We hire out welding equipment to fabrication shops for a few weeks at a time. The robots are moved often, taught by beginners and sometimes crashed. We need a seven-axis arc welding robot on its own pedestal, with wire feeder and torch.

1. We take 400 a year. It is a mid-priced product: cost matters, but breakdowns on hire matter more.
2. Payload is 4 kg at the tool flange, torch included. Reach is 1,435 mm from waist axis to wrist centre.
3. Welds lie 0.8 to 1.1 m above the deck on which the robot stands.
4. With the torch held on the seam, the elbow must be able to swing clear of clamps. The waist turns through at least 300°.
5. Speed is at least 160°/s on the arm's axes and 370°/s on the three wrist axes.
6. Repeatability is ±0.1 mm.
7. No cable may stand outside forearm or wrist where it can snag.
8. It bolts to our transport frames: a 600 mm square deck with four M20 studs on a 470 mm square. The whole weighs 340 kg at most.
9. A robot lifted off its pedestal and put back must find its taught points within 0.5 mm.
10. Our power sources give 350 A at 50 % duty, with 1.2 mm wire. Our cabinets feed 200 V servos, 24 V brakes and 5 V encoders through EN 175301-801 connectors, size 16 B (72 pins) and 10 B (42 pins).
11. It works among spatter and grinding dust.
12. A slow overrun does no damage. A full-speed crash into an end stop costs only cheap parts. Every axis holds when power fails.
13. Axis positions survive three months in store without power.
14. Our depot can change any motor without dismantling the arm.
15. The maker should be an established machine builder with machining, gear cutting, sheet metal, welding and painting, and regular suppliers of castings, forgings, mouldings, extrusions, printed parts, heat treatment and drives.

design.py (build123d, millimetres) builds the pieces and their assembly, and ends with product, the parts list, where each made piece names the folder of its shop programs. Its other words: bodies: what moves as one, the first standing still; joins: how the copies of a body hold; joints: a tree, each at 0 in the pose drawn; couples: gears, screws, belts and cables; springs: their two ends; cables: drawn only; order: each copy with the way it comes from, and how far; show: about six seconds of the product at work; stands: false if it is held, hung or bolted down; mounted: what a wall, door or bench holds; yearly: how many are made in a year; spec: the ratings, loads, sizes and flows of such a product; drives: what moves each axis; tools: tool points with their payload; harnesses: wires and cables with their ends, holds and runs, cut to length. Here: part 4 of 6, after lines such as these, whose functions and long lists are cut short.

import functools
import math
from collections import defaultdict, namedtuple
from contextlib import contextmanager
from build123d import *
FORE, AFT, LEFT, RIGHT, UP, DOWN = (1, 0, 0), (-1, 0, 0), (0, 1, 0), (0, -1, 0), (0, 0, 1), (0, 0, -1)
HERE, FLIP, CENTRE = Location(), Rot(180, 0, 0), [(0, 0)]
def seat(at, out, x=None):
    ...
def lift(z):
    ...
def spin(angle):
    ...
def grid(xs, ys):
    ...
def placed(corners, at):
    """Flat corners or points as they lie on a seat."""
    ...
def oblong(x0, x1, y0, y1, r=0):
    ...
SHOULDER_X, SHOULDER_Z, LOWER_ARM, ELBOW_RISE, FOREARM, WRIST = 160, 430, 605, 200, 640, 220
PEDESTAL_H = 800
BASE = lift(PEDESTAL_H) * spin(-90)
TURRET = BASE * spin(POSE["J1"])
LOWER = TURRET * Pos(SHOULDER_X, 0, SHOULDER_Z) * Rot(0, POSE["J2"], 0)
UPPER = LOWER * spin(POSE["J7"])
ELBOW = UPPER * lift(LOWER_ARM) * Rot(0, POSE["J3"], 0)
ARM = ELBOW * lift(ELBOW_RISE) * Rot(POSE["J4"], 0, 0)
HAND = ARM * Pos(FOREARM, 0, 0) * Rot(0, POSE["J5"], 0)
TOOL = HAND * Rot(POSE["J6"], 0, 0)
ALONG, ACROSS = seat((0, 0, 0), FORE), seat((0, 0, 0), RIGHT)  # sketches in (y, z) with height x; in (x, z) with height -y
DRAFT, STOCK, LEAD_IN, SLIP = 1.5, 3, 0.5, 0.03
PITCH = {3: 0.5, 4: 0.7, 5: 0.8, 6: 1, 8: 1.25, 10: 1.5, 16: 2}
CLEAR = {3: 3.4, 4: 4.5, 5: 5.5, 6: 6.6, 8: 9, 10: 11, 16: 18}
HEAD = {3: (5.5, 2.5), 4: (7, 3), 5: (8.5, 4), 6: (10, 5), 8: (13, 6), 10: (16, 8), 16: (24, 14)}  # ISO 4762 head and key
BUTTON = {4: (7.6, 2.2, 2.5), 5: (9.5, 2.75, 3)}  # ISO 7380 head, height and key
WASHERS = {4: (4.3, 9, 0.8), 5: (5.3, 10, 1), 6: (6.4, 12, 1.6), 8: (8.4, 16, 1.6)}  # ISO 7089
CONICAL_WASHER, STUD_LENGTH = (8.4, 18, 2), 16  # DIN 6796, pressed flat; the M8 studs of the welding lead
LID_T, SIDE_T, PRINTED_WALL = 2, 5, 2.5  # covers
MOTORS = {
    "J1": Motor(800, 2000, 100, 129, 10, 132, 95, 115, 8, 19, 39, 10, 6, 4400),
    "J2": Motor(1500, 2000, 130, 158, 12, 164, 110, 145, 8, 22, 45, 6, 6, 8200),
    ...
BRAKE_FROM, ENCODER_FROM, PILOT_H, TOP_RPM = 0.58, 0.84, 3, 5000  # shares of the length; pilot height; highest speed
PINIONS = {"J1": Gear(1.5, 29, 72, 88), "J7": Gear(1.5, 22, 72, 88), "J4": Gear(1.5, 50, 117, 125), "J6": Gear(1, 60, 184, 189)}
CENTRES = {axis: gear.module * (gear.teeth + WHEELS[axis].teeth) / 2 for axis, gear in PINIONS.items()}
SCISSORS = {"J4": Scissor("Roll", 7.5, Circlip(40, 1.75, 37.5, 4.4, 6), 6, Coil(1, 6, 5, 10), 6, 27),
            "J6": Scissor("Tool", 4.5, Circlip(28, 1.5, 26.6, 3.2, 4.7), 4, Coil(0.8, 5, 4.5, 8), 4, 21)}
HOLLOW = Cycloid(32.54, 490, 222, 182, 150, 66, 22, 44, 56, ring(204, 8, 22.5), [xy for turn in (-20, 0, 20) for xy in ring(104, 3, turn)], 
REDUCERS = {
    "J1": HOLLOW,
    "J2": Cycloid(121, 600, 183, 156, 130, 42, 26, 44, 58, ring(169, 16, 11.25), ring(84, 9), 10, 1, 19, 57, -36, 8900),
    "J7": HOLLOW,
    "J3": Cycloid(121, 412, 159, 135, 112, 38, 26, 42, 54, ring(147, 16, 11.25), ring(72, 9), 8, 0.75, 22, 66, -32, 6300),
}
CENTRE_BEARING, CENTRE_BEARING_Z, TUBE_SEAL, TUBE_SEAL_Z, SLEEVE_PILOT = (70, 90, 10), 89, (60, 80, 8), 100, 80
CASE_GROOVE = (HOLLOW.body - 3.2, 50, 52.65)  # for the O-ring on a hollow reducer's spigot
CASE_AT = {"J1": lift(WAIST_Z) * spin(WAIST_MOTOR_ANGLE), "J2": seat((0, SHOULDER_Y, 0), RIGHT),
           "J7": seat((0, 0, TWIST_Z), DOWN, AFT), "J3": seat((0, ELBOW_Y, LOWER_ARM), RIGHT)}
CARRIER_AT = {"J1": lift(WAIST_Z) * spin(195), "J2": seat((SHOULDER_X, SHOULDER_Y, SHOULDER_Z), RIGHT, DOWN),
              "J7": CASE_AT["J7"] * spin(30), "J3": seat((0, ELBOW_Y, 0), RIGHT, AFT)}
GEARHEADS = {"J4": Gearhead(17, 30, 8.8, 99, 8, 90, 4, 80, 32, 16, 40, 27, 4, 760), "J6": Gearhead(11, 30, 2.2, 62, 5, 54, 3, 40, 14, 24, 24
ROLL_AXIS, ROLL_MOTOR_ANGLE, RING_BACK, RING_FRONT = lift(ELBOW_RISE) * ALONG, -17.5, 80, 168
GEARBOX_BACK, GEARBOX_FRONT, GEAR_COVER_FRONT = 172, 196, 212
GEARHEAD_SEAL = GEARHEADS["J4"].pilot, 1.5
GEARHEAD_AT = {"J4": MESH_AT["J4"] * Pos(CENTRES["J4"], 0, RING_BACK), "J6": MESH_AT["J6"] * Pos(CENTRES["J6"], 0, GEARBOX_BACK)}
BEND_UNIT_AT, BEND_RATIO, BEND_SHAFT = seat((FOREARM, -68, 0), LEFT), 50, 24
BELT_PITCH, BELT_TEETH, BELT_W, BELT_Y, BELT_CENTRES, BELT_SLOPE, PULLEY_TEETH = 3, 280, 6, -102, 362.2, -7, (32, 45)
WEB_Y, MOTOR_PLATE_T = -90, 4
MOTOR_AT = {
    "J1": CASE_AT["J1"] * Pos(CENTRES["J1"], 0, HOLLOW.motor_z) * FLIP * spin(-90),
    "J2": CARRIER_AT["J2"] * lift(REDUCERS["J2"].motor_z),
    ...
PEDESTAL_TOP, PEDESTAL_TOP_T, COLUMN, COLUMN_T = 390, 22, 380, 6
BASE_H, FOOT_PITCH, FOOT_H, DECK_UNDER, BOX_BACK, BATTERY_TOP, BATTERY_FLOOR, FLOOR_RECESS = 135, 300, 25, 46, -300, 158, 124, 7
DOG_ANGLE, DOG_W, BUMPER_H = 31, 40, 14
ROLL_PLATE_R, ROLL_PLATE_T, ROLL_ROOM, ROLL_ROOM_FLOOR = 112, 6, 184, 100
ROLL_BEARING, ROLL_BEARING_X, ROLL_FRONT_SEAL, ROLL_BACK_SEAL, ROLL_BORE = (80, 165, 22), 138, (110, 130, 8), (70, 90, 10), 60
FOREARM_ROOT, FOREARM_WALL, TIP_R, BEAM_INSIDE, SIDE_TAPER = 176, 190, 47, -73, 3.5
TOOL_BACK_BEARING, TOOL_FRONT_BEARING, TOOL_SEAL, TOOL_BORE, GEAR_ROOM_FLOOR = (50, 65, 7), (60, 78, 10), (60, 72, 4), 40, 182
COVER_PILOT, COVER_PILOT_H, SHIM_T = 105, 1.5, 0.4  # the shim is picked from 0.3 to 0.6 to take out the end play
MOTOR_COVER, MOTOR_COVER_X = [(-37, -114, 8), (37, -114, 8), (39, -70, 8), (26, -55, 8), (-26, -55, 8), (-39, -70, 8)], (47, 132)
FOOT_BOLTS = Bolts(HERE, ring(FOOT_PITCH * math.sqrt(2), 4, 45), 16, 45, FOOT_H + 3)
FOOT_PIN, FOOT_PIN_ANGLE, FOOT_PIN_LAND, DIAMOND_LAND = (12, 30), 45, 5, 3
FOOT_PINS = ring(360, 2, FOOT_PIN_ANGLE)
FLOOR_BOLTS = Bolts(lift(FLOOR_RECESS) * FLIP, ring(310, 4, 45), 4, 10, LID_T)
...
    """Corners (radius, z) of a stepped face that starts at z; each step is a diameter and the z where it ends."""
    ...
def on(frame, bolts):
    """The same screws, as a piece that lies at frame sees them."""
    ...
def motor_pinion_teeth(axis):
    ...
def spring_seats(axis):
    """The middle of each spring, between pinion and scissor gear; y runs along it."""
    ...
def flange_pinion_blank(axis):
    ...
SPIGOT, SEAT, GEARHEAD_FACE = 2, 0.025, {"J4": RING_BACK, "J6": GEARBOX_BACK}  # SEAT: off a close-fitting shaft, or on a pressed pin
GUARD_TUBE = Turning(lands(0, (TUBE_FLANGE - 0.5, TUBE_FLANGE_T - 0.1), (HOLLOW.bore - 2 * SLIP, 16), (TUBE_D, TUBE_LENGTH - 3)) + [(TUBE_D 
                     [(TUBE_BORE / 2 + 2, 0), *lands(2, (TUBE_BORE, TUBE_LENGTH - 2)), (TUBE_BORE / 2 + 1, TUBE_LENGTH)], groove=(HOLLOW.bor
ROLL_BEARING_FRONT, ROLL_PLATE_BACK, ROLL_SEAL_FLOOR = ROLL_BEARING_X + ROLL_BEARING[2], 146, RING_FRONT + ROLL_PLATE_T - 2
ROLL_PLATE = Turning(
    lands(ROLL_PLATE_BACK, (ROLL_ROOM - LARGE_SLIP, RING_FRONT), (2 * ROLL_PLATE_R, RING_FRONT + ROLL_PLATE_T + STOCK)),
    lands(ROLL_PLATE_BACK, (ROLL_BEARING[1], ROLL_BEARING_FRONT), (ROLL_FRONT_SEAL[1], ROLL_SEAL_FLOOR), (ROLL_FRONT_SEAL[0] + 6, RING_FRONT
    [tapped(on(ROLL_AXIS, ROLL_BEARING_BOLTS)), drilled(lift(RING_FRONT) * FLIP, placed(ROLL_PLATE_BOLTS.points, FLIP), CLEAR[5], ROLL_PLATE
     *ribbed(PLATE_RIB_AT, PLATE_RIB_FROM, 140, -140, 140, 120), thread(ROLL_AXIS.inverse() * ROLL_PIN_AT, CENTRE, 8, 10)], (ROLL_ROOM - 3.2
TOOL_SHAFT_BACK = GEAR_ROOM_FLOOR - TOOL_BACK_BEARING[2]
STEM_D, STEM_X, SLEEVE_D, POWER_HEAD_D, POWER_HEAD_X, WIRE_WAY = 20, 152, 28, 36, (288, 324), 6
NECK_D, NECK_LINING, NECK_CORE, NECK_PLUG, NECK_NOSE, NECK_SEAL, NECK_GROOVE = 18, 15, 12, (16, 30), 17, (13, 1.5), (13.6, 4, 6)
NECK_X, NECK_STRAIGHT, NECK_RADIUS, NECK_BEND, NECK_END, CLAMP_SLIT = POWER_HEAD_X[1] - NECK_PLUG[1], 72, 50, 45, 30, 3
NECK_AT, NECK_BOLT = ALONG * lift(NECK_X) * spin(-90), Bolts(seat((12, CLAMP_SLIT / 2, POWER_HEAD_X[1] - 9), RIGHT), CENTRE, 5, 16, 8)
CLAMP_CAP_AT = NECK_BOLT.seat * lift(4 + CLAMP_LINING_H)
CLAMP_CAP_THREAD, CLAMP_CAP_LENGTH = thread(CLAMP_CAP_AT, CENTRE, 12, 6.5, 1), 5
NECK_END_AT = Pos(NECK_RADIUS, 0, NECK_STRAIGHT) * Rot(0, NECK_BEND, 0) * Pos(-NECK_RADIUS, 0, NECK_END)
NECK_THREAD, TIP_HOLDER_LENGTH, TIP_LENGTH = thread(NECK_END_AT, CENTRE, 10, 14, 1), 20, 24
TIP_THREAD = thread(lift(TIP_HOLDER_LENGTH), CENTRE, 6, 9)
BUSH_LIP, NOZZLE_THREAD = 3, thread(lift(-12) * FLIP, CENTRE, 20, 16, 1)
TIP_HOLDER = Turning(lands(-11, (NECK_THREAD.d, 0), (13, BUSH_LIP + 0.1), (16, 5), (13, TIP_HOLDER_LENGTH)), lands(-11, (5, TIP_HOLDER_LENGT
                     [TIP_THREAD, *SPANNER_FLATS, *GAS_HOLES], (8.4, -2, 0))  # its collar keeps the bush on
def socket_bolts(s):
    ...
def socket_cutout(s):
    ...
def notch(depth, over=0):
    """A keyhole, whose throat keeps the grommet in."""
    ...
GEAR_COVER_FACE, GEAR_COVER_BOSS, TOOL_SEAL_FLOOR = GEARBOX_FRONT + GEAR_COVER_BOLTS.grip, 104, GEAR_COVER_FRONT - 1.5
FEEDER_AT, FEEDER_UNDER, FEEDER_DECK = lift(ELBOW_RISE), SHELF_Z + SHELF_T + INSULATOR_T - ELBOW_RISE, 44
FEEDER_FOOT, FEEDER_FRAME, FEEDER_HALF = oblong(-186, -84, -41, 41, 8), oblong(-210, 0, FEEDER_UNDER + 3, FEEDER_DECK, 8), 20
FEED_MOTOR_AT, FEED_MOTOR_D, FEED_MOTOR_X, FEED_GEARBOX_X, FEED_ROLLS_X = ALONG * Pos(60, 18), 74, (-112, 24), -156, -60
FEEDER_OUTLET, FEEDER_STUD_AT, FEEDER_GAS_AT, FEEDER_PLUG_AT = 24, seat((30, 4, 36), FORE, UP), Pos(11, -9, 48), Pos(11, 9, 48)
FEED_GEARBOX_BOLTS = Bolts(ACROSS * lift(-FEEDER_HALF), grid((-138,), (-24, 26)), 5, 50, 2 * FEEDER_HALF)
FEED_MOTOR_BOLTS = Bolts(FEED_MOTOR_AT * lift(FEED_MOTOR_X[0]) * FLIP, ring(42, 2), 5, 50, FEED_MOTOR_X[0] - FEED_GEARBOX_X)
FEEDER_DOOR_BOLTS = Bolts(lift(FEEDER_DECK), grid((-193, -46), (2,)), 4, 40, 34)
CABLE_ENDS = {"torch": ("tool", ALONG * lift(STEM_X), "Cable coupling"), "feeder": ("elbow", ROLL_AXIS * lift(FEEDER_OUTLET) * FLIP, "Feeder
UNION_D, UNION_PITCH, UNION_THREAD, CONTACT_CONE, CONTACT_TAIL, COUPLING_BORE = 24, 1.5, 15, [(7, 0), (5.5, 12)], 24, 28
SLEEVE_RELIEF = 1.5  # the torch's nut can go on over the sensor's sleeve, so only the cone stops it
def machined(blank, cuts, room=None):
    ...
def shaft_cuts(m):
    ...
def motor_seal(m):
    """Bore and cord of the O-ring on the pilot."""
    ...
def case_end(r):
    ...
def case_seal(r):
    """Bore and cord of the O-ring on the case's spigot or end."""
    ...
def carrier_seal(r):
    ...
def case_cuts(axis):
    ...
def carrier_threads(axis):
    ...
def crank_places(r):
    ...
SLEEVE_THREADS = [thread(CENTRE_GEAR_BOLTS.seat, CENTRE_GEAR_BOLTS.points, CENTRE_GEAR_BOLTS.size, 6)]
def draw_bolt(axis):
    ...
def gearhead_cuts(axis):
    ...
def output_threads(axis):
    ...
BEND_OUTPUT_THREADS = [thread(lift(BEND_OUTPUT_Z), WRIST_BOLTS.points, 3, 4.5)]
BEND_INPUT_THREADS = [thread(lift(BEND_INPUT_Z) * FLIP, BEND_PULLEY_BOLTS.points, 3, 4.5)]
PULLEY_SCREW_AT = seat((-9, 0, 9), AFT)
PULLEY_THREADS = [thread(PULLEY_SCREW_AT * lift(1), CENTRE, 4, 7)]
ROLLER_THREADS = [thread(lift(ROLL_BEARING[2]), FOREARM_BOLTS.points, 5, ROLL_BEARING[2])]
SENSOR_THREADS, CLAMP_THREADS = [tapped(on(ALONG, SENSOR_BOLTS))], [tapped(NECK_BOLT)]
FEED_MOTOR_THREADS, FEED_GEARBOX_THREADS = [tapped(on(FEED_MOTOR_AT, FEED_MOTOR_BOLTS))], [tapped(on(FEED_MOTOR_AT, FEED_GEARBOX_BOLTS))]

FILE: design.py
def make_feed_gearbox():
    reach = FEED_MOTOR_AT.position.Y - FEEDER_HALF
    with BuildPart() as gearbox:
        add(prism([(-reach, -56, 10), (34, -56, 20), (34, 22, 30), (-reach, 22, 10)], FEED_GEARBOX_X, FEED_MOTOR_X[0] - 8))
        fillet(gearbox.faces().filter_by(Axis.Z).edges(), 5)
        add(rod(FEED_MOTOR_D + 3, FEED_MOTOR_X[0] - 14, FEED_MOTOR_X[0]))
    return machined(gearbox.part, FEED_GEARBOX_THREADS + [cleared(on(FEED_MOTOR_AT, FEED_MOTOR_BOLTS))])


# ================================================================ sockets, clips and other fittings
def socket_earth(s):
    """The mouth of the screw terminal behind the earth contact, which makes first, breaks last and bonds the housing."""
    return Pos(5 - s.cutout / 2, 0, -SOCKET_DEPTH - 6) * FLIP


def make_panel_socket(s):
    """Its flange lies on z = 0; the two locking levers are drawn in one with it."""
    bolts, cutout = socket_bolts(s), socket_cutout(s)
    with BuildPart() as socket:
        add(prism(oblong(-s.flange / 2, s.flange / 2, -SOCKET_FLANGE_W / 2, SOCKET_FLANGE_W / 2, 4), 0, bolts.grip))
        add([prism(inset(cutout, -3.5), 0, SOCKET_H), prism(inset(cutout, 0.5), -SOCKET_DEPTH, 0), prism(oblong(-4, 4, -5, 5, 1), -6, 0, socket_earth(s))])
        add(rod(3, -5, 0, socket_earth(s)), mode=Mode.SUBTRACT)
        with BuildSketch(Plane.XY.offset(SOCKET_H - 14)):
            with Locations(*grid((14 - s.cutout / 2, s.cutout / 2 - 14), (0,))):
                RectangleRounded(14, SOCKET_FLANGE_W + 8, 2)
        extrude(amount=22)
        add([prism(inset(cutout, -4.5), SOCKET_H, 2 * SOCKET_H), prism(inset(cutout, 0.5), SOCKET_H - 4, SOCKET_H)], mode=Mode.SUBTRACT)
        with BuildSketch(Plane.XY.offset(SOCKET_H - 4)):
            with GridLocations(5.3, 4.4, s.columns, SOCKET_ROWS):
                Circle(0.8)
        extrude(amount=9)
        with Locations(*bolts.points):
            Hole(CLEAR[bolts.size] / 2)
    return socket.part


EARTH_BAR_THREADS = [tapped(EARTH_BAR_BOLTS._replace(seat=HERE))]


def make_earth_bar():
    """Its feet stand on z = 0; the clamp screws are drawn in one with it."""
    half, ways = EARTH_BAR_W / 2, [EARTH_PITCH * (k - (EARTH_WAYS - 1) / 2) for k in range(EARTH_WAYS)]
    end = EARTH_BAR_BOLTS.points[1][0] + half
    with BuildPart() as bar:
        add(prism(oblong(-end, end, -half, half), -EARTH_BAR_H, 0))
        add(prism(oblong(EARTH_BAR_W - end, end - EARTH_BAR_W, -half, half), 8 - EARTH_BAR_H, 0), mode=Mode.SUBTRACT)
        add([rod(5, 0, 2.5, seat((x, half, 4 - EARTH_BAR_H), LEFT)) for x in ways])
        add([rod(3, -EARTH_BAR_H, 7 - EARTH_BAR_H, Pos(x, 0)) for x in ways], mode=Mode.SUBTRACT)
    return machined(bar.part, EARTH_BAR_THREADS)


def make_bulkhead(kind):
    """Its collar lies on z = 0, outside the panel."""
    b = BULKHEADS[kind]
    with BuildPart() as bulkhead:
        add([rod(b.d, -b.inside, b.outside), hexagon(b.d + 5, 0, 5)])
        add(rod(b.bore, -b.inside if kind == "gas" else 4, b.outside), mode=Mode.SUBTRACT)
        if kind == "terminal":  # a tongue with an M8 stud
            add([rod(b.d - 2, -b.inside - 22, 0) & prism(oblong(-b.d, b.d, -b.d, TONGUE_FACE), -2 * b.d, 0), rod(8, -4, STUD_LENGTH, TERMINAL_STUD_AT)])
    return bulkhead.part


def make_lock_nut(kind):
    with BuildPart() as nut:
        add(hexagon(BULKHEADS[kind].d + 6, 0, 5))
        Hole(BULKHEADS[kind].d / 2)
    return nut.part


def clip_eye(size):
    """The middle of a clip's loop, seen from its screw; z runs along the bundle."""
    return seat((size / 2 + CLIP_BAND + 5.5, 0, size / 2 + 2 * CLIP_BAND), LEFT)


@functools.cache
def make_clip(size):
    eye, half = clip_eye(size), CLIP_W / 2
    with BuildPart() as clip:
        add([prism(oblong(-half, half, -half, half, 4), 0, CLIP_BAND), prism([(-half, -half, 4), (eye.position.X - 1, -half), (eye.position.X - 1, half), (-half, half, 4)], CLIP_BAND, 2 * CLIP_BAND)])
        add(rod(size + 2 * CLIP_BAND, -half, half, eye))
        add([rod(size, -half, half, eye), rod(CLEAR[4], 0, 2 * CLIP_BAND)], mode=Mode.SUBTRACT)
    return clip.part


def make_gland(g):
    """Its halves and its rubber insert are drawn as one."""
    with BuildPart() as gland:
        add([rod(g.thread, -GLAND_THREAD, 0), hexagon(g.body * 0.86, 0, 6), rod(g.body - 2, 6, GLAND_H)])
        chamfer(gland.edges().group_by(Axis.Z)[-1], 1)
        add(turned([(0, -GLAND_THREAD), (g.thread / 2 - 2, -GLAND_THREAD), (g.thread / 2 - 3, 4), *lands(4, (g.bore, GLAND_H)), (0, GLAND_H)]), mode=Mode.SUBTRACT)
    return gland.part


def make_grommet():
    """It is slit along its tail, and closes round the lead with a thin lip."""
    wide, lip = GROMMET_NOTCH / 2 - 2, GROMMET_BORE / 2
    with BuildPart() as grommet:
        add([prism(notch(GROMMET_TAIL), 0, SIDE_T), prism(notch(GROMMET_TAIL, 2), SIDE_T, SIDE_T + 2), rod(GROMMET_NOTCH + 4, -2, 0)])
        add(turned([(0, -2), (wide, -2), (wide - 1, 2), (lip, 2), (lip, 3), (wide - 1, 3), (wide, SIDE_T + 2), (0, SIDE_T + 2)]), mode=Mode.SUBTRACT)
        add(prism(oblong(0, GROMMET_TAIL, -0.1, 0.1), -2, SIDE_T + 2), mode=Mode.SUBTRACT)
    return grommet.part


def make_bumper(d, height=BUMPER_H):
    with BuildPart() as bumper:
        add(turned([(0, -10), (3, -10), (3, 0), (d / 2, 0), (d / 2, 3), (0.42 * d, height, 3), (0, height)]))
    return bumper.part


def make_roll_stop_pin():
    d, height = ROLL_PIN
    with BuildPart() as pin:
        add(turned([(0, -8), (4, -8), (4, 0), (d / 2, 0), (d / 2, height, 3), (0, height)]))
        add(hexagon(6, height - 6, height), mode=Mode.SUBTRACT)
    return pin.part


def make_hole_plug():
    with BuildPart() as plug:
        ribs = [(HOLE_PLUG / 2 + over, z + rise) for z in (-12, -8, -4) for over, rise in ((-0.6, 0), (0.4, 3))]
        add(turned([(0, -12), *ribs, (HOLE_PLUG / 2 - 0.6, 0), (HOLE_PLUG / 2 + 3, 0), (HOLE_PLUG / 2 + 3, 2.5, 2), (0, 2.5)]))
    return plug.part


def make_grease_nipple():
    """DIN 71412 A, M8 x 1."""
    with BuildPart() as nipple:
        add([turned([(0, -5.5), (GREASE_PLUG.d / 2, -5.5), (GREASE_PLUG.d / 2, 3), (2.45, 4.4), (2.45, 5.8), (3.25, 6.8), (3.25, 7.9), (1.6, 10.5), (0, 10.5)]), hexagon(9, 0, 3)])
        add(rod(2, -5.5, 9), mode=Mode.SUBTRACT)
    return nipple.part


def make_drain_plug(p):
    with BuildPart() as plug:
        add([rod(p.d, -p.length, 0), rod(p.collar, 0, 3)])
        add(hexagon(p.d / 2, 3 - p.d / 2, 3), mode=Mode.SUBTRACT)
    return plug.part


# ================================================================ fasteners
@functools.cache
def make_cap_screw(size, length):
    head, key = HEAD[size]
    with BuildPart() as screw:
        add([rod(size, -length, 0), rod(head, 0, size)])
        chamfer(screw.edges().group_by(Axis.Z)[0] + screw.edges().group_by(Axis.Z)[-1], 0.1 * size)
        add(hexagon(key, 0.45 * size, size), mode=Mode.SUBTRACT)
    return screw.part


@functools.cache
def make_button_screw(size, length):
    head, height, key = BUTTON[size]
    with BuildPart() as screw:
        add(turned([(0, -length), *lands(-length, (size, 0), (head, 0.15 * height)), (0.36 * head, height, 0.25 * head), (0, height)]))
        chamfer(screw.edges().group_by(Axis.Z)[0], 0.1 * size)
        add(hexagon(key, 0.3 * height, height), mode=Mode.SUBTRACT)
    return screw.part


def make_set_screw(size, length):
    with BuildPart() as screw:
        add(rod(size, -length, 0))
        chamfer(screw.edges().group_by(Axis.Z)[0], 0.12 * size)
        add(hexagon(size / 2, -size / 2, 0), mode=Mode.SUBTRACT)
    return screw.part


def make_foot_bolt():
    with BuildPart() as bolt:
        add(hexagon(24, 0, 10))
        add(turned([(0, 0), (14, 0), (14, 8.5), (11.5, 10), (0, 10)]), mode=Mode.INTERSECT)
        add(rod(FOOT_BOLTS.size, -FOOT_BOLTS.length, 0))
        chamfer(bolt.edges().group_by(Axis.Z)[0], 1)
    return bolt.part


def make_nut(size, across_flats, height):
    with BuildPart() as nut:
        add(hexagon(across_flats, 0, height))
        Hole(size / 2)
    return nut.part


def make_washer(bore, outside, thickness):
    with BuildPart() as washer:
        add(rod(outside, 0, thickness))
        Hole(bore / 2)
    return washer.part


def make_dowel(d, length):
    with BuildPart() as dowel:
        add(rod(d, 0, length))
        chamfer(dowel.edges().filter_by(GeomType.CIRCLE), LEAD_IN)
    return dowel.part


def make_foot_dowel(diamond=False):
    """Its shank is pressed in, and its head slips in over a taper. The diamond's lands lie along y."""
    d, half = FOOT_PIN[0], FOOT_PIN[1] / 2
    with BuildPart() as dowel:
        add(turned([(0, 0), *lands(0, (d - 0.012, FOOT_PIN_LAND)), (d / 2 - 2.5, half - 1, 1), (0, half - 1)]))  # g6
        if diamond:
            flanks = [(DIAMOND_LAND / 2, -d / 2), (d / 2 - 1, 0), (DIAMOND_LAND / 2, d / 2)]
            add(prism(flanks + placed(flanks, spin(180)), 0, half), mode=Mode.INTERSECT)
        add(rod(d + SEAT, -half, 0))
        chamfer(dowel.edges().group_by(Axis.Z)[0], LEAD_IN)
    return dowel.part


WAIST_PIN_THREADS = [thread(lift(WAIST_PIN[1]), CENTRE, *WAIST_PIN_THREAD)]


def make_waist_stop_pin():
    return machined(make_dowel(WAIST_PIN[0] + 0.015, WAIST_PIN[1]), WAIST_PIN_THREADS)  # m6


def make_waist_buffer():
    """It grips the pin, and the step in the pin's slot keeps it from turning."""
    width, length, height = WAIST_BUFFER
    with BuildPart() as buffer:
        add(prism(oblong(-width / 2, width / 2, -length / 2, length / 2, 6), 0, height))
        Hole(WAIST_PIN[0] / 2 - 0.2)
    return buffer.part


PILLAR_LENGTH = PILLAR_FOOT - MOTOR_COVER_X[0] - MOTOR_COVER_BOLTS.grip
PILLAR_THREADS = [thread(lift(PILLAR_LENGTH), CENTRE, 4, 10)]


def make_pillar():
    return machined([hexagon(7, 0, PILLAR_LENGTH), rod(4, -8, 0)], PILLAR_THREADS)


# ================================================================ list of pieces
CREAM, GREY, BLACK, AMBER = "#e6e0c8 paint", "#9b9b94 paint", "#17171a paint", "#cdb860 plastic"
IRON, ALLOY, SHEET_ALLOY = "ductile iron", "aluminium 6061-T6", "aluminium 5052-H32"
CAST, CAST_TEMPER = "aluminium A356", "T6"  # the foundry quenches and ages the links before they are milled
STEEL, STRONG_STEEL, GEAR_STEEL, SHAFT_STEEL = "mild steel S235", "structural steel S355", "case-hardening steel 16MnCr5", "alloy steel 42CrMo4"
WEAR_STEEL, LAMINATE = "wear steel 450 HB", "phenolic laminate"
PIECES = {}


def female(cuts):
    return [{"male": False, "d": cut.d, "pitch": cut.more, "from": list((cut.seat * Pos(*point)).position), "to": list((cut.seat * Pos(*point, -cut.depth)).position)}
            for cut in cuts if cut.kind == "tap" for point in cut.points]


def male(d, pitch, z0, z1, at=HERE):
    return [{"male": True, "d": d, "pitch": pitch, "from": list((at * lift(z0)).position), "to": list((at * lift(z1)).position)}]


def made(material, finish, *names, **more):
    PIECES.update({name: {"folder": name.lower().replace(" ", "_"), "material": material, "finish": finish, **more} for name in names})


def bought(name, what, material, finish, grams, threads=(), **more):
    PIECES[name] = {"bought": what, "material": material, "finish": finish, "grams": round(grams, 1), **({"threads": threads} if threads else {}), **more}


made(STEEL, GREY, "Floor plate", "Pedestal side", "Pedestal top")
made(IRON, CREAM, "Base", "Turret")
made(CAST, CREAM, "Shoulder half", "Elbow half", "Elbow housing", "Forearm", "Wrist body")
made(STEEL, CREAM, "Base floor", "Battery lid", "Stop strut")
made(STRONG_STEEL, CREAM, "Hose bracket")
made(SHEET_ALLOY, CREAM, "Rear panel", "Turret lid", "Turret cover", "Shoulder cover", "Twist cover", "Elbow cover", "Hood lid", "Slope lid", "Forearm cover")
made(ALLOY, CREAM, "Roll plate", "Gear cover", "Stop block")
made("PA12", CREAM, "Motor cap", "Wrist cover", "Motor cover")
made(GEAR_STEEL, "ground steel", "Centre gear", "Waist pinion", "Twist pinion", "Roll pinion", "Roll scissor gear", "Roll wheel", "Tool pinion", "Tool scissor gear", "Tool shaft")
made("spring steel", "bright steel", "Roll spring", "Tool spring")
made(SHAFT_STEEL, "ground steel", "Roll shaft", "Guard tube")
made("steel C45", "blackened steel", "End washer", "Tool flange")
made(WEAR_STEEL, "blackened steel", "Waist dog")
made(STEEL, "zinc steel", "Motor plate")
made(SHEET_ALLOY, BLACK, "Feeder shelf")
made(ALLOY, "aluminium", "Wrist tube")
made(ALLOY, "black anodised", "Torch mount")
made("stainless steel 304", "bright steel", "Bearing shim")
made("brass C360", "brass", "Tip holder", threads=male(NECK_THREAD.d, NECK_THREAD.more, TIP_HOLDER.groove[1], TIP_HOLDER.outside[0][1]) + female([TIP_THREAD]))
made(LAMINATE, "#4a2e1c plastic", "Feeder insulator")
made(LAMINATE, "black plastic", "Torch insulator")
made("copper", "nickel", "Nozzle", threads=female([NOZZLE_THREAD]))
made("FR4", "green plastic", "Battery board")

for axis, m in MOTORS.items():
    what = f"AC servo motor 200 V {m.watts} W, {30 * m.watts / math.pi / m.rpm:.2f} N m at {m.rpm} rpm, {TOP_RPM} rpm at most, flange {m.square}, IP67, with 24 V brake and absolute encoder"
    bought(f"{axis} stator", what, "electrical steel", BLACK, 0.55 * m.grams)
    bought(f"{axis} rotor", what, "steel", "bright steel", 0.22 * m.grams, female(shaft_cuts(m)))
    bought(f"{axis} brake", what, "steel", BLACK, 0.18 * m.grams)
    bought(f"{axis} encoder", what, "PBT-GF30", "#222224 plastic", 0.05 * m.grams)
for axis, r in REDUCERS.items():
    what = f"{'hollow ' * (r is HOLLOW)}two-stage cycloidal reducer with main bearings, {r.ratio} to 1, {r.torque} N m"
    bought(f"{axis} reducer case", what, "alloy steel", "grey steel" if r is HOLLOW else CREAM, 0.4 * r.grams, female(case_cuts(axis)))
    bought(f"{axis} reducer carrier", what, "alloy steel", "bright steel", (0.55 if r is HOLLOW else 0.48) * r.grams, female(carrier_threads(axis)))
    bought(f"{axis} reducer input", what, "alloy steel", "ground steel", (0.05 if r is HOLLOW else 0.04) * r.grams, female(SLEEVE_THREADS * (r is HOLLOW)))
    if r is not HOLLOW:
        bought(f"{axis} reducer crank", what, "alloy steel", "ground steel", 0.027 * r.grams)
for axis, g in GEARHEADS.items():
    what = f"strain wave gearbox with output bearing, size {g.size}, {g.ratio} to 1, {g.torque} N m"
    bought(f"{axis} gearhead housing", what, "aluminium", "black anodised", 0.6 * g.grams, female(gearhead_cuts(axis)))
    bought(f"{axis} gearhead output", what, "bearing steel", "bright steel", 0.2 * g.grams, female(output_threads(axis)))
    bought(f"{axis} wave generator", what, "alloy steel", "bright steel", 0.2 * g.grams)
for s in SCISSORS.values():
    bought(f"{s.name} circlip", f"shaft circlip DIN 471 {s.circlip.shaft} x {s.circlip.t}", "spring steel", "blackened steel", 0.08 * s.circlip.shaft * s.circlip.t, flexible=True)
BEND_UNIT = "strain wave reducer, high-torque hollow unit 17, 50 to 1, 21 N m, bore 19"
bought("J5 reducer housing", BEND_UNIT, "alloy steel", "grey steel", 680)
bought("J5 reducer output", BEND_UNIT, "bearing steel", "bright steel", 200, female(BEND_OUTPUT_THREADS))
bought("J5 reducer input", BEND_UNIT, "alloy steel", "bright steel", 120, female(BEND_INPUT_THREADS))
bought("Motor pulley", f"timing pulley HTD 3M, {PULLEY_TEETH[0]} teeth, {BELT_W} mm belt, bore 8 with keyway", "aluminium", "aluminium", 22, female(PULLEY_THREADS))
bought("Wrist pulley", f"timing pulley HTD 3M, {PULLEY_TEETH[1]} teeth, {BELT_W} mm belt, flange mounted", "aluminium", "aluminium", 18)
bought("Timing belt", f"timing belt HTD 3M, {BELT_W} wide, endless, {BELT_TEETH * BELT_PITCH} long, {BELT_TEETH} teeth", "rubber", "black rubber", 13)
ROLLERS = "bolted crossed roller bearing 80 x 165 x 22, static 50.9 kN"
bought("Roll bearing outer ring", ROLLERS, "bearing steel", "ground steel", 1479)
bought("Roll bearing inner ring", ROLLERS, "bearing steel", "ground steel", 1121, female(ROLLER_THREADS))
BALL_BEARINGS = {"Centre bearing": (CENTRE_BEARING, 134), "Tool back bearing": (TOOL_BACK_BEARING, 52), "Tool front bearing": (TOOL_FRONT_BEARING, 104)}
for name, (size, grams) in BALL_BEARINGS.items():
    for side in ("inner", "outer"):
        bought(f"{name} {side} ring", "thin section bearing {} x {} x {}, radial, sealed, clearance C3".format(*size), "bearing steel", "ground steel", grams / 2)
for name, size in {"Tube seal": TUBE_SEAL, "Roll front seal": ROLL_FRONT_SEAL, "Roll back seal": ROLL_BACK_SEAL, "Tool seal": TOOL_SEAL}.items():
    bought(name, "rotary shaft seal {} x {} x {}, type A, nbr".format(*size), "rubber", "black rubber", 0.06 * size[0] * size[2])

SENSOR = "welding torch holder with shock sensor, 24 V break contact on a two-core lead, and insulated 350 A power body"
bought("Shock sensor", SENSOR, "aluminium", BLACK, 380, female(SENSOR_THREADS))
bought("Sensor sleeve", SENSOR, "PPS-GF40", "black plastic", 90, female([CLAMP_CAP_THREAD]))
bought("Power body", SENSOR, "brass", "brass", 550, female(CLAMP_THREADS) + male(UNION_D, UNION_PITCH, STEM_X + UNION_THREAD, STEM_X))
bought("Clamp cap", "insulating screw plug M12 x 1, hexagon socket 5", "PPS-GF40", "black plastic", 1.6, male(CLAMP_CAP_THREAD.d, CLAMP_CAP_THREAD.more, 0, -CLAMP_CAP_LENGTH))
bought("Insulating bush", "insulating shoulder bush for M4, {} x {} x {}, flange {} x {}".format(*SENSOR_BUSH), "PPS-GF40", "black plastic", 0.3)
SWAN_NECK = f"air-cooled MIG swan neck, {NECK_BEND} degrees, 350 A, with insulated outer tube"
bought("Torch neck", SWAN_NECK, "copper", "copper", 125, female([NECK_THREAD]) + male(NECK_LINING, 1, -NECK_NOSE, 0, NECK_END_AT))
bought("Neck insulation", SWAN_NECK, "silicone", "black plastic", 8)
bought("Neck jacket", SWAN_NECK, "stainless steel 304", "nickel", 55)
bought("Nozzle bush", "MIG torch nozzle insulator, mica-silicone laminate for 500 C, 350 A", "mica", "#a58f68 plastic", 7,
       male(NOZZLE_THREAD.d, NOZZLE_THREAD.more, -12, BUSH_LIP) + female([thread(HERE, CENTRE, NECK_LINING, NECK_NOSE, 1)]))
bought("Cable contact", "single-pole cone contact of a robot torch cable, 350 A, crimp barrel for 95 mm2, silver plated", "brass", "nickel", 42)
for name, size, grams, relief in (("Cable coupling", 68, 210, SLEEVE_RELIEF), ("Feeder coupling", 35, 60, 0)):
    bought(name, f"insulated union nut of a robot torch cable, M{UNION_D} x {UNION_PITCH}, {size} across", "brass", "black plastic", grams,
           female([thread(lift(UNION_THREAD - relief), CENTRE, UNION_D, UNION_THREAD + 2, UNION_PITCH)]))
bought("Terminal boot", "rubber terminal boot for an M8 stud and a 70 mm2 lug", "rubber", "black rubber", 8)
bought("Contact tip", "welding contact tip M6 for 1.2 mm wire", "copper", "copper", 11, male(TIP_THREAD.d, TIP_THREAD.more, 0, -7))
bought("Feeder frame", "four-roll robot wire feeder with gas valve and M8 socket for the shock sensor; stud, rolls and torch socket insulated from the housing", "aluminium", "#2c2c2e paint", 1580,
       male(8, PITCH[8], 0, STUD_LENGTH, FEEDER_STUD_AT) + male(UNION_D, UNION_PITCH, FEEDER_OUTLET - UNION_THREAD - 1, FEEDER_OUTLET, ALONG) + female([tapped(FEEDER_DOOR_BOLTS)]))
bought("Feeder door", "roll guard of the wire feeder", "PC", "#8a3a34 plastic", 80)
bought("Feed motor", "wire feeder motor 42 V 100 W", "steel", BLACK, 1700, female(FEED_MOTOR_THREADS))
bought("Feed gearbox", "worm gearbox of the wire feeder, 25 to 1", "aluminium", "#a3a5a6 paint", 640, female(FEED_GEARBOX_THREADS))
for kind, s in SOCKETS.items():
    bought(f"{kind.title()} socket", f"heavy-duty panel socket, size {s.size} B, {s.columns * SOCKET_ROWS} pins and PE, 250 V 10 A", "aluminium", "#77797b paint", 70 + 9 * s.size)
for kind, what, finish, grams in (("terminal", "insulated welding panel socket 400 A", "black plastic", 120), ("gas", "push-in bulkhead union, 6 mm tube", "nickel", 30),
                                  ("feeder", "circular panel socket, 8 pins, 125 V 7 A", "nickel", 30)):
    b = BULKHEADS[kind]
    bought(f"{kind.title()} bulkhead", what, "brass", finish, grams, male(b.d, b.pitch, 0, -b.inside) + male(8, PITCH[8], 0, STUD_LENGTH, TERMINAL_STUD_AT) * (kind == "terminal"))
    bought(f"{kind.title()} lock nut", f"lock nut M{b.d} x {b.pitch}", "brass", "nickel", b.d / 2, female([thread(lift(5), CENTRE, b.d, 5, b.pitch)]))
for size in sorted({clip.size for clip in CLIPS.values()}):
    bought(f"Cable clip {size}", f"P-clip {size} mm, band {CLIP_W} wide, rubber-lined steel, M4", "zinc steel", "zinc steel", 3 + size / 3)
for g, kind in ((CONDUIT_GLAND, "conduit"), (LEAD_GLAND, "cable"), (TRUNK_GLAND, "cable"), (GUARD_GLAND, "cable")):
    bought(g.name, f"split {kind} gland M{g.thread} x 1.5 with strain relief, for {g.bore} mm", "PA6", "black plastic", g.thread - 10, male(g.thread, 1.5, 0, -GLAND_THREAD))
for size in sorted({bumper.size for bumper in BUMPERS.values()}):
    bought(f"Bumper {size}", f"urethane buffer {size} x {BUMPER_H}, stud M6", "rubber", AMBER, size / 2, male(6, 1, 0, -10))
bought("Roll stop pin", "urethane-covered steel stop pin {} x {}, stud M8".format(*ROLL_PIN), "steel", AMBER, 36, male(8, PITCH[8], 0, -8))
bought("Shoulder bumper", f"urethane buffer {BUMPERS['J2'].size} x {SHOULDER_BUMPER_H}, stud M6", "rubber", AMBER, 27, male(6, 1, 0, -10))
bought("Waist stop pin", "unhardened parallel pin with pulling thread, ISO 8733, {} m6 x {}".format(*WAIST_PIN), STEEL, "blackened steel", 265, female(WAIST_PIN_THREADS))
for name, head in (("Foot dowel", "round"), ("Diamond dowel", "diamond")):
    bought(name, f"hardened locating pin {FOOT_PIN[0]}, {head} head g6 with taper, shank p6", "alloy steel", "ground steel", 22)
bought("Waist buffer", "urethane block {} x {} x {}, bore {}, 90 Shore A".format(*WAIST_BUFFER, WAIST_PIN[0]), "rubber", AMBER, 16)
bought("Grommet", f"slit rubber edge grommet for a {GROMMET_NOTCH} mm notch, {SIDE_T} mm panel", "rubber", "black rubber", 12)
bought("Hole plug", f"ribbed rubber plug {HOLE_PLUG} mm, flat head", "rubber", "#4a4a4c plastic", 9)
bought("Grease nipple", "cone-head grease nipple M8x1", "zinc steel", "zinc steel", 4.5, male(GREASE_PLUG.d, GREASE_PLUG.pitch, 0, -5.5))
for plug, washer, p, grams in (("Drain plug", "Sealing ring", GREASE_PLUG, 5), ("Waist drain plug", "Waist sealing ring", WAIST_PLUG, 14)):
    bought(plug, f"screw plug DIN908 M{p.d}x{p.pitch}, steel, hexagon socket {p.d // 2}", STEEL, "zinc steel", grams, male(p.d, p.pitch, 0, -p.length))
    bought(washer, f"copper sealing washer DIN7603 A {p.d} x {p.d + 3.5}", "copper", "copper", grams / 13)
bought("Pillar", f"male-female hexagon standoff M4 x {PILLAR_LENGTH} + 8, 7 across flats", "aluminium", "aluminium", 14, female(PILLAR_THREADS) + male(4, PITCH[4], 0, -8))
bought("Toothed washer", "toothed lock washer M5", "spring steel", "zinc steel", 0.3)
bought("Conical washer", "conical spring washer DIN 6796 M8", "spring steel", "zinc steel", 3.1)
bought("Clip post", "plain spacer {} x {} x {}".format(*CLIP_POST), "aluminium", "aluminium", 8)
bought("Earth bar", f"brass earth terminal bar on two M5 feet, {EARTH_WAYS} screw clamps for 0.2 to 4 mm2", "brass", "brass", 74, female(EARTH_BAR_THREADS))
bought("Board spacer", f"plain spacer M3 x {BOARD_LIFT}", "aluminium", "aluminium", 0.3)
PIECES.update({"Foot bolt": {"bought": f"ISO4017 M16x{FOOT_BOLTS.length}", "finish": "zinc steel"}, "Foot washer": {"bought": "ISO7089 M16", "finish": "zinc steel"},
               "Terminal nut": {"bought": "ISO4032 M8 precoated with threadlocker", "finish": "brass"}, "Forearm dowel": {"bought": "ISO2338 5x16"}, "Tool dowel": {"bought": "ISO2338 4x10"},
               "Terminal washer": {"bought": "ISO7089 M8", "finish": "zinc steel"}, "Earth stud": {"bought": "ISO4762 M{}x{}".format(*EARTH_STUD), "finish": "zinc steel"},
               "Pulley set screw": {"bought": "ISO4026 M4x5"}, "Grease set screw": {"bought": "ISO4026 M6x6 precoated with thread sealant", "finish": "blackened steel"}})

# ================================================================ bodies and order of assembly
LINKS = {"base": BASE, "turret": TURRET, "lower arm": LOWER, "upper arm": UPPER, "elbow": ELBOW, "forearm": ARM, "wrist": HAND, "tool": TOOL}
JOINT_AXES = {"J1": UP, "J2": LEFT, "J7": UP, "J3": LEFT, "J4": FORE, "J5": LEFT, "J6": FORE}
DRIVE_ON = {"J1": "turret", "J2": "turret", "J7": "lower arm", "J3": "elbow", "J4": "elbow", "J5": "forearm", "J6": "wrist"}
CRANKS = ("crank 1", "crank 2", "crank 3")
FRAMES = LINKS | {f"{axis} {stage}": LINKS[link] for axis, link in DRIVE_ON.items() for stage in ("input", "rotor", *CRANKS)}
PLACES, BODIES, JOINS, SPRINGS, BENCHES = defaultdict(list), defaultdict(list, base=[]), [], [], [[]]


def point(body, at):
    return [round(value, 4) for value in (FRAMES[body] * (at if isinstance(at, Location) else Pos(*at))).position]


def way(body, along, at=HERE):
    return [round(value, 7) for value in (FRAMES[body] * at * Pos(*along)).position - (FRAMES[body] * at).position]


def copy(piece, body, at=HERE):
    PLACES[piece].append(FRAMES[body] * at)
    BODIES[body].append(f"{piece}-{len(PLACES[piece])}")
    return BODIES[body][-1]


def last(piece):
    return f"{piece}-{len(PLACES[piece])}"


def put(copies, side=None, travel=40, **more):
    BENCHES[-1].append({"put": copies, **({"from": side, "travel": travel} if side and BENCHES[-1] else {}), **more})


def fit(piece, body, at=HERE, side=UP, travel=40, pressed_in=None):
    """Puts one copy in its place, from a side of that place."""
    put([copy(piece, body, at)], way(body, side, at), travel)
    if pressed_in:
        JOINS.append([last(piece), last(pressed_in), "press"])


def fit_each(piece, body, at, points, travel=40, singly=False):
    for some in [[xy] for xy in points] if singly else [points]:
        put([copy(piece, body, at * Pos(*xy)) for xy in some], way(body, UP, at), travel)


def screw(bolts, body, kind="Cap", at=HERE, singly=False, travel=0, lock="precoated with threadlocker"):
    size, (standard, grade) = f"M{bolts.size}x{bolts.length}", {"Cap": ("ISO4762", 12.9), "Button": ("ISO7380", 10.9)}[kind]
    PIECES[f"{kind} screw {size}"] = {"bought": f"{standard} {size} {grade} {lock}", "finish": "blackened steel"}
    fit_each(f"{kind} screw {size}", body, at * bolts.seat * lift(bolts.grip), bolts.points, travel or bolts.length + 2, singly)


def on_washers(bolts, body):
    """Lays the washers, and gives the screws as they sit on them."""
    PIECES[f"Washer M{bolts.size}"] = {"bought": f"ISO7089 M{bolts.size}", "finish": "blackened steel"}
    fit_each(f"Washer M{bolts.size}", body, bolts.seat * lift(bolts.grip), bolts.points, 5, singly=True)
    return bolts._replace(grip=bolts.grip + WASHERS[bolts.size][2])


def cover(piece, body, bolts, kind="Button", travel=5):
    fit(piece, body, bolts.seat, travel=travel)
    screw(bolts, body, kind)


def o_ring(size, body, at, side=UP):
    name = "O-ring {:g}x{:g}".format(*size)
    PIECES[name] = {"bought": "ORING {:g}x{:g}".format(*size)}
    fit(name, body, at, side, 25)


@contextmanager
def bench(name, side, travel):
    """What is put inside is built aside first, and then fitted as one."""
    BENCHES.append([])
    yield
    BENCHES[-2].append({"group": name, "steps": BENCHES[-1]})
    BENCHES.pop()
    put([f"@{name}"], side, travel)


def fit_bearing(name, housing, shaft, at, shaft_at, side, on_piece):
    put([copy(f"{name} outer ring", housing, at), copy(f"{name} inner ring", shaft, shaft_at)], way(housing, side, at), 30)
    JOINS.append([last(f"{name} inner ring"), last(on_piece), "press"])


def fit_motor(axis, at=None, rotor_at=None):
    body, at = DRIVE_ON[axis], at or MOTOR_AT[axis]
    parts = [copy(f"{axis} {part}", body, at) for part in ("stator", "brake", "encoder")]
    put(parts + [copy(f"{axis} rotor", f"{axis} rotor", rotor_at or at)], way(body, DOWN, at), MOTORS[axis].reach + 5)
    if axis in REDUCERS:
        o_ring(motor_seal(MOTORS[axis]), body, at * lift(1.6))


def fit_hollow_joint(axis, casting, carrier_body):
    """J1 and J7: the reducer's case and the motor go into the casting."""
    body, case, carrier, gear, rotor = DRIVE_ON[axis], CASE_AT[axis], CARRIER_AT[axis], f"{axis} input", f"{axis} rotor"
    shaft = case * Pos(CENTRES[axis], 0, HOLLOW.motor_z) * FLIP * spin(180 + 180 / PINIONS[axis].teeth)
    fit("Tube seal", body, case * lift(TUBE_SEAL_Z + TUBE_SEAL[2]) * FLIP, travel=120, pressed_in=casting)
    with bench(f"{axis} reducer", way(body, DOWN, case), 120):
        put([copy(f"{axis} reducer case", body, case), copy(f"{axis} reducer carrier", carrier_body, carrier), copy(f"{axis} reducer input", gear, case)])
        with bench(f"{axis} centre gear", way(body, UP, case), 40):  # the gear lies on the anvil while its bearing is pressed on
            fit("Centre gear", gear, case)
            fit_bearing("Centre bearing", body, gear, case * lift(CENTRE_BEARING_Z), case * lift(CENTRE_BEARING_Z), UP, "Centre gear")
        screw(CENTRE_GEAR_BOLTS, gear, at=case)
        o_ring(case_seal(HOLLOW), body, case * lift(sum(CASE_GROOVE[1:]) / 2))
    screw(case_bolts(axis), body)
    with bench(f"{axis} guard tube", way(carrier_body, DOWN, carrier), 130):
        fit("Guard tube", carrier_body, carrier)
        o_ring((GUARD_TUBE.groove[0], 2), carrier_body, carrier * lift(sum(GUARD_TUBE.groove[1:]) / 2))
    o_ring(carrier_seal(HOLLOW), carrier_body, carrier * lift(0.8), DOWN)
    with bench(f"{axis} motor", way(body, UP, case), 55):
        fit_motor(axis, rotor_at=shaft)
        fit({"J1": "Waist pinion", "J7": "Twist pinion"}[axis], rotor, shaft)
        fit("End washer", rotor, shaft * lift(motor_pinion_teeth(axis).z1))
        screw(draw_bolt(axis), rotor)
    screw(motor_bolts(axis), body)

def fit_solid_joint(axis, case_body):
    """J2 and J3: the reducer's carrier goes onto the casting, and the motor brings the input gear in on its shaft."""
    r, body, case, carrier, rotor = REDUCERS[axis], DRIVE_ON[axis], CASE_AT[axis], CARRIER_AT[axis], f"{axis} rotor"
    put([copy(f"{axis} reducer case", case_body, case), copy(f"{axis} reducer carrier", body, carrier),
         *[copy(f"{axis} reducer crank", f"{axis} {crank}", carrier * at) for crank, at in zip(CRANKS, crank_places(r))]], way(body, UP, carrier), 70)
    screw(carrier_bolts(axis), body)
    with bench(f"{axis} motor", way(body, DOWN, carrier), 180):
        fit_motor(axis)
        fit(f"{axis} reducer input", rotor, MOTOR_AT[axis], travel=50)
        screw(draw_bolt(axis), rotor)
    screw(motor_bolts(axis), body)
    o_ring(case_seal(r), case_body, case * lift(case_end(r) - 0.2))


def fit_gearhead(axis):
    body, at = DRIVE_ON[axis], GEARHEAD_AT[axis]
    put([copy(f"{axis} gearhead housing", body, at), copy(f"{axis} gearhead output", f"{axis} input", GEARHEAD_AT[axis] * pinion_phase(axis)),
         copy(f"{axis} wave generator", f"{axis} rotor", MOTOR_AT[axis])], way(body, DOWN, at))


def fit_scissor_pinion(axis):
    s, body, at = SCISSORS[axis], f"{axis} input", GEARHEAD_AT[axis] * pinion_phase(axis) * lift(-GEARHEAD_FACE[axis])
    with bench(f"{axis} pinion", way(body, UP, at), 40):
        fit(f"{s.name} pinion", body, at)
        for middle in spring_seats(axis):
            foot = at * middle * seat((0, -s.coil.fitted / 2, 0), LEFT)
            put([copy(f"{s.name} spring", body, foot)], way(body, UP, at), 20)
            SPRINGS.append({"copy": last(f"{s.name} spring"), "from": [body, point(body, foot)], "to": [body, point(body, foot * lift(s.coil.fitted))]})
        fit(f"{s.name} scissor gear", body, at * spin(-2 * flank_play(axis)))
        fit(f"{s.name} circlip", body, at * lift(flange_pinion_blank(axis).groove[1]), travel=10)
    screw(pinion_bolts(axis), body)


CLIP_COPIES, GLAND_COPIES, EARTH_COPIES = {}, {}, {}


def fit_clips(*names):
    for name in names:
        clip = CLIPS[name]
        fit(f"Cable clip {clip.size}", clip.body, clip.seat, travel=10)
        CLIP_COPIES[name] = last(f"Cable clip {clip.size}")
        screw(clip_bolt(name), clip.body, "Button")


def fit_fittings(body):
    for drain in (f for f in DRAINS.values() if f.body == body):
        fit("Sealing ring", body, drain.seat, travel=12)
        fit("Drain plug", body, drain.seat * lift(GREASE_PLUG.ring[2]), travel=12)
    for f in (f for f in NIPPLES.values() if f.body == body):
        fit("Grease nipple", body, f.seat, travel=12)
    for name, f in ((name, f) for name, f in BUMPERS.items() if f.body == body):
        fit("Shoulder bumper" if name == "J2" else f"Bumper {f.size}", body, f.seat, travel=12)
    if body in SPARE_BOLTS:
        screw(SPARE_BOLTS[body], body, "Button")


def fit_glands():
    for name, f in GLANDS.items():
        fit(f.size.name, f.body, f.seat, travel=12)
        GLAND_COPIES[name] = last(f.size.name)


def fit_earth_stud(body):
    bolts = EARTH_BOLTS[body]
    fit("Toothed washer", body, bolts.seat, travel=15)  # it bites into casting and lug
    fit("Earth stud", body, bolts.seat * lift(bolts.grip), travel=15)
    EARTH_COPIES[body] = last("Earth stud")


def fit_terminal(body, stud):
    """The conical washer keeps the lug pressed as it warms and settles."""
    height = LUG_T
    for piece, thickness in (("Terminal washer", WASHERS[8][2]), ("Conical washer", CONICAL_WASHER[2]), ("Terminal nut", 0)):
        fit(piece, body, stud * lift(height), travel=STUD_LENGTH + 1 - height)
        height += thickness


def fit_side_cover(piece, body, bolts):
    """The cover slides in sideways over the welding lead, and the grommet is then pushed into its notch."""
    put([copy(piece, body, bolts.seat)], path=[way(body, move, GROMMETS[body].seat) for move in ((0, 0, 1), (-GROMMETS[body].size - GROMMET_NOTCH / 2, 0, 0))])
    screw(bolts, body, "Button")
    fit("Grommet", body, GROMMETS[body].seat, travel=10)
    if body in BRACKETS:
        fit("Hose bracket", body, BRACKETS[body], travel=5)
        screw(on_washers(BRACKET_BOLTS[body], body), body)


# Waist
fit("Turret", "turret")
fit_fittings("turret")
fit("Waist dog", "turret", WAIST_DOG_AT, FORE)
screw(WAIST_DOG_BOLTS, "turret")
fit_clips("turret", "turret lead")
fit_hollow_joint("J1", "Turret", "base")
with bench("base", way("base", DOWN), 120):
    fit("Base", "base")
    fit("Waist stop pin", "base", WAIST_PIN_AT * lift(-WAIST_PIN_DEPTH), pressed_in="Base")
    fit("Waist buffer", "base", WAIST_BUFFER_AT, pressed_in="Waist stop pin")
    fit("Waist sealing ring", "base", WAIST_DRAIN_AT)
    fit("Waist drain plug", "base", WAIST_DRAIN_AT * lift(WAIST_PLUG.ring[2]))
screw(carrier_bolts("J1"), "base")
fit_clips("base", "base lead")

# Shoulder and lower arm
o_ring(carrier_seal(REDUCERS["J2"]), "turret", CARRIER_AT["J2"] * lift(0.8))
fit_solid_joint("J2", "lower arm")
with bench("lower arm", way("lower arm", RIGHT), 260):
    fit("Shoulder half", "lower arm")
    fit_fittings("lower arm")
    for at in STOP_BLOCKS:
        cover("Stop block", "lower arm", STOP_BLOCK_BOLTS._replace(seat=at), "Cap")
        fit("Bumper 22", "lower arm", at * STOP_BUMPER_AT, travel=12)
    cover("Stop strut", "lower arm", STOP_STRUT_BOLTS, "Cap")
    fit_hollow_joint("J7", "Shoulder half", "upper arm")
screw(case_bolts("J2"), "lower arm")
fit("Elbow half", "upper arm", travel=60)
screw(carrier_bolts("J7"), "upper arm", singly=True, travel=240)  # straight down through the hood's window
cover("Hood lid", "upper arm", HOOD_LID_BOLTS)

# Elbow and roll
with bench("elbow", way("elbow", LEFT), 60):
    fit("Elbow housing", "elbow")
    fit_fittings("elbow")
    fit("Clip post", "elbow", CLIP_POST_AT)
    fit_clips("elbow", "neck", "post")
    fit("Hole plug", "elbow", HOLE_PLUG_AT, pressed_in="Elbow housing")
    o_ring(carrier_seal(REDUCERS["J3"]), "elbow", CARRIER_AT["J3"] * lift(0.8))
    fit_solid_joint("J3", "upper arm")
screw(case_bolts("J3"), "upper arm", singly=True)
fit_fittings("upper arm")
fit("Roll back seal", "elbow", ROLL_AXIS * lift(ROLL_ROOM_FLOOR - 12), travel=100, pressed_in="Elbow housing")
with bench("roll cartridge", way("elbow", FORE), 110):
    fit("Roll plate", "elbow", ROLL_AXIS)
    fit("Roll front seal", "elbow", ROLL_AXIS * lift(ROLL_SEAL_FLOOR) * FLIP, pressed_in="Roll plate")
    o_ring((ROLL_PLATE.groove[0], 2), "elbow", ROLL_AXIS * lift(sum(ROLL_PLATE.groove[1:]) / 2), DOWN)
    put([copy("Roll bearing outer ring", "elbow", ROLL_AXIS * lift(ROLL_BEARING_X)), copy("Roll bearing inner ring", "forearm", ALONG * lift(ROLL_BEARING_X))], way("elbow", AFT))
    screw(ROLL_BEARING_BOLTS, "elbow")
    fit("Roll shaft", "forearm", ALONG, travel=110)
    fit("Roll wheel", "forearm", ALONG, DOWN, 70)
    screw(ROLL_WHEEL_BOLTS, "forearm")
screw(ROLL_PLATE_BOLTS, "elbow", "Button")
fit("Roll stop pin", "elbow", ROLL_PIN_AT, travel=12)
with bench("J4 gearhead", way("elbow", AFT), 70):
    fit_gearhead("J4")
    o_ring(GEARHEAD_SEAL, "elbow", GEARHEAD_AT["J4"] * lift(1))
    fit_scissor_pinion("J4")
screw(gearhead_bolts("J4"), "elbow")
fit_motor("J4")
screw(motor_bolts("J4"), "elbow")

# Forearm and bend
BEND_MOTOR_AT, BELT_AT = MOTOR_AT["J5"] * spin(180), MOTOR_AT["J5"] * lift(WEB_Y - BELT_Y)
fit("Forearm dowel", "forearm", ALONG * Pos(*FOREARM_DOWEL[0], FOREARM_ROOT - 9), pressed_in="Roll shaft")
fit("Forearm", "forearm", side=FORE)
screw(FOREARM_BOLTS, "forearm", singly=True)
fit_fittings("forearm")
fit_clips(*FOREARM_CLIPS)
put([copy("J5 reducer housing", "forearm", BEND_UNIT_AT), copy("J5 reducer output", "wrist", WRIST_AT), copy("J5 reducer input", "J5 input", BEND_UNIT_AT)], way("forearm", LEFT), 50)
screw(BEND_UNIT_BOLTS, "forearm")
fit("Wrist pulley", "J5 input", BEND_PULLEY_BOLTS.seat * lift(BEND_PULLEY_BOLTS.grip - BELT_W / 2 - 1))
screw(BEND_PULLEY_BOLTS, "J5 input")
with bench("J5 motor", way("forearm", RIGHT), 170):
    fit("Motor plate", "forearm", MOTOR_AT["J5"])
    fit_motor("J5", BEND_MOTOR_AT, MOTOR_AT["J5"])
    screw(motor_bolts("J5"), "forearm", singly=True)
    fit("Motor pulley", "J5 rotor", BELT_AT)
    fit("Pulley set screw", "J5 rotor", BELT_AT * PULLEY_SCREW_AT, travel=10)
screw(on_washers(MOTOR_PLATE_BOLTS, "forearm"), "forearm")  # the washers bridge the slots
put([copy("Timing belt", "forearm", BELT_AT * spin(BELT_SLOPE))], in_place="wound")  # slipped over the pulleys, and tensioned at the motor plate

# Wrist and tool axis
with bench("wrist", way("wrist", LEFT), 40):
    fit("Wrist body", "wrist")
    fit_clips("wrist")
    fit_gearhead("J6")
    screw(gearhead_bolts("J6"), "wrist")
    fit_scissor_pinion("J6")
    fit_motor("J6")
    screw(motor_bolts("J6"), "wrist", singly=True)
    fit_each("Pillar", "wrist", ALONG * lift(PILLAR_FOOT) * Rot(0, 180, 0), PILLARS, 12)
    fit("Bearing shim", "wrist", ALONG * lift(TOOL_SHAFT_BACK - SHIM_T))
    with bench("tool shaft", way("wrist", FORE), 40):
        fit("Tool shaft", "tool", ALONG)
        fit_bearing("Tool back bearing", "wrist", "tool", ALONG * lift(TOOL_SHAFT_BACK), ALONG * lift(TOOL_SHAFT_BACK), DOWN, "Tool shaft")
        fit_bearing("Tool front bearing", "wrist", "tool", ALONG * lift(GEARBOX_FRONT), ALONG * lift(GEARBOX_FRONT), UP, "Tool shaft")
    with bench("gear cover", way("wrist", FORE), 40):
        fit("Gear cover", "wrist", ALONG)
        fit("Tool seal", "wrist", ALONG * lift(TOOL_SEAL_FLOOR) * FLIP, pressed_in="Gear cover")
    screw(GEAR_COVER_BOLTS, "wrist")  # on a bead of liquid gasket
    screw(LOBE_BOLTS, "wrist")
    for at in TOOL_GREASE_AT:
        fit("Grease set screw", "wrist", at, travel=10)
    with bench("tool flange", way("tool", FORE), 40):  # the flange lies on the anvil while its dowel is pressed in
        fit("Tool flange", "tool", ALONG)
        fit("Tool dowel", "tool", ALONG * Pos(*TOOL_DOWEL[0], WRIST - 6), pressed_in="Tool flange")
    screw(TOOL_FLANGE_BOLTS, "tool")
fit("Wrist tube", "wrist", WRIST_AT, travel=80)
screw(WRIST_BOLTS, "wrist")

# Torch and feeder
with bench("shock sensor", way("tool", FORE), 90):
    fit("Torch mount", "tool", ALONG)
    fit("Torch insulator", "tool", ALONG)
    fit_each("Insulating bush", "tool", SENSOR_BOLTS.seat * lift(SENSOR_BOLTS.grip - SENSOR_BUSH.flange_t), SENSOR_BOLTS.points, 12)
    put([copy(piece, "tool", ALONG) for piece in ("Shock sensor", "Sensor sleeve", "Power body")], way("tool", FORE), 120)
    screw(SENSOR_BOLTS, "tool")
screw(TORCH_MOUNT_BOLTS, "tool")
with bench("torch", way("tool", FORE), 50):
    put([copy(piece, "tool", NECK_AT) for piece in ("Torch neck", "Neck insulation", "Neck jacket")])
    o_ring(NECK_SEAL, "tool", NECK_AT * lift(sum(NECK_GROOVE[1:]) / 2), DOWN)
    fit("Nozzle bush", "tool", NECK_AT * NECK_END_AT)
    fit("Tip holder", "tool", NECK_AT * NECK_END_AT)
    fit("Contact tip", "tool", NECK_AT * NECK_END_AT * lift(TIP_HOLDER_LENGTH))
    fit("Nozzle", "tool", NECK_AT * NECK_END_AT, travel=80)
screw(NECK_BOLT, "tool", at=ALONG)
fit("Clamp cap", "tool", ALONG * CLAMP_CAP_AT, travel=15)
JOINS.append(["Torch neck-1", "Power body-1", "clamp"])
cover("Feeder shelf", "elbow", SHELF_BOLTS, "Cap")
fit("Feeder insulator", "elbow", INSULATOR_BOLTS.seat)
screw(on_washers(INSULATOR_BOLTS, "elbow"), "elbow")
with bench("feeder", way("elbow", (-0.6, 0, 0.8)), 120):
    fit("Feeder frame", "elbow", FEEDER_AT)
    for piece, bolts in (("Feed gearbox", FEED_GEARBOX_BOLTS), ("Feed motor", FEED_MOTOR_BOLTS)):
        fit(piece, "elbow", FEEDER_AT * FEED_MOTOR_AT, FORE, 90)
        screw(bolts, "elbow", at=FEEDER_AT)
    fit("Feeder door", "elbow", FEEDER_AT, travel=90)
    screw(FEEDER_DOOR_BOLTS, "elbow", at=FEEDER_AT, lock="with nylon patch, DIN 267-28")  # an adhesive would crack the polycarbonate
screw(FEEDER_BOLTS, "elbow")
for body, at, coupling in CABLE_ENDS.values():
    fit("Cable contact", body, at, DOWN, 15)
    fit(coupling, body, at, DOWN)

# Battery board; then the harnesses are laid, their lugs screwed down, and glands and covers closed
fit_each("Board spacer", "base", BOARD_AT, BOARD_BOLTS.points)
fit("Battery board", "base", BOARD_AT * lift(BOARD_LIFT))
screw(BOARD_BOLTS, "base")
fit_glands()
fit_earth_stud("base")
fit_earth_stud("upper arm")
fit_terminal("elbow", FEEDER_AT * FEEDER_STUD_AT)
fit("Terminal boot", "elbow", FEEDER_AT * FEEDER_STUD_AT, travel=25)
fit_side_cover("Turret cover", "turret", TURRET_SIDE_BOLTS)
fit_side_cover("Shoulder cover", "lower arm", LOWER_COVER_BOLTS)
fit_side_cover("Twist cover", "upper arm", UPPER_COVER_BOLTS)
cover("Elbow cover", "elbow", ELBOW_COVER_BOLTS)
fit_clips("turret hose", "arm hose", "upper lead", "elbow lead")
with bench("rear panel", way("base", AFT), 50):
    fit("Rear panel", "base", PANEL_AT)
    fit_each("Toothed washer", "base", EARTH_BAR_BOLTS.seat * lift(TOOTHED_WASHER[2]) * FLIP, EARTH_BAR_BOLTS.points, 5)
    fit("Earth bar", "base", EARTH_BAR_BOLTS.seat, DOWN)
    screw(EARTH_BAR_BOLTS, "base", "Button")
    for kind, s in SOCKETS.items():
        cover(f"{kind.title()} socket", "base", socket_bolts(s)._replace(seat=PANEL_AT * s.at * lift(SIDE_T)), "Cap", 25)
    for kind, b in BULKHEADS.items():
        fit(f"{kind.title()} bulkhead", "base", PANEL_AT * Pos(*b.point, SIDE_T), travel=55)
        fit(f"{kind.title()} lock nut", "base", PANEL_AT * Pos(*b.point) * FLIP, travel=55)
    fit_terminal("base", BASE_STUD_AT)  # over the lug, with the panel held at the box's mouth
screw(PANEL_BOLTS, "base", "Button")
cover("Battery lid", "base", BATTERY_LID_BOLTS)
cover("Base floor", "base", FLOOR_BOLTS)
put([copy("Turret lid", "turret", TURRET_LID_BOLTS.seat)], way("turret", UP), 60)
screw(TURRET_LID_BOLTS, "turret", "Button")
fit("Motor cap", "turret", MOTOR_CAP_AT, travel=60)
screw(MOTOR_CAP_BOLTS, "turret", "Button")
cover("Slope lid", "upper arm", SLOPE_LID_BOLTS)
cover("Forearm cover", "forearm", FOREARM_COVER_BOLTS)
cover("Wrist cover", "wrist", WRIST_COVER_BOLTS)
fit("Motor cover", "wrist", ALONG * lift(MOTOR_COVER_X[0]), DOWN, 90)
screw(MOTOR_COVER_BOLTS, "wrist", "Button")

# Pedestal
with bench("pedestal", way("base", DOWN), 40):
    fit("Floor plate", "base", lift(-PEDESTAL_H))
    for angle in range(0, 360, 90):
        fit("Pedestal side", "base", spin(angle) * lift(-PEDESTAL_H) * ACROSS * lift(COLUMN / 2 - COLUMN_T))
    fit("Pedestal top", "base", lift(-PEDESTAL_TOP_T))
    for piece, xy in zip(("Foot dowel", "Diamond dowel"), FOOT_PINS):
        fit(piece, "base", Pos(*xy) * spin(FOOT_PIN_ANGLE), pressed_in="Pedestal top")
JOINS += [[f"Pedestal side-{k}", other, "weld"] for k in range(1, 5) for other in ("Floor plate-1", "Pedestal top-1", f"Pedestal side-{k % 4 + 1}")]
fit_each("Foot washer", "base", lift(FOOT_H), FOOT_BOLTS.points, singly=True)
fit_each("Foot bolt", "base", lift(FOOT_BOLTS.grip), FOOT_BOLTS.points, 50, singly=True)

# ================================================================ joints and drives
# The motors give their rated torque at their rated speed, and a joint's top speed at 4,200 to 5,000 rpm. Through gearing that passes 80 %, J2's 7.16 N m
# become 693, which its reducer limits to 600, and J3's 2.39 become 230; the stretched arm with its payload asks 593 and 146.
RATINGS = {"J1": (245, 735, 210), "J2": (600, 1500, 210), "J7": (160, 480, 180), "J3": (230, 690, 210),
           "J4": (20, 37, 420), "J5": (21, 44, 420), "J6": (3.6, 7.5, 600)}  # rated and peak N m, degrees a second
JOINTS, COUPLES = [], []


def hinge(name, on, moves, at, along=UP, **more):
    JOINTS.append({"name": name, "type": "hinge", "on": on, "moves": moves, "at": point(moves, at), "axis": way(moves, along, at), **more})


def stage(axis, name, at, drive, follower, driver, **more):
    """A shaft of the drive that follows the next slower one."""
    hinge(f"{axis} {name}", DRIVE_ON[axis], f"{axis} {name}", at)
    COUPLES.append({"follows": f"{axis} {name}", "drive": drive, "between": [follower, driver], **more})
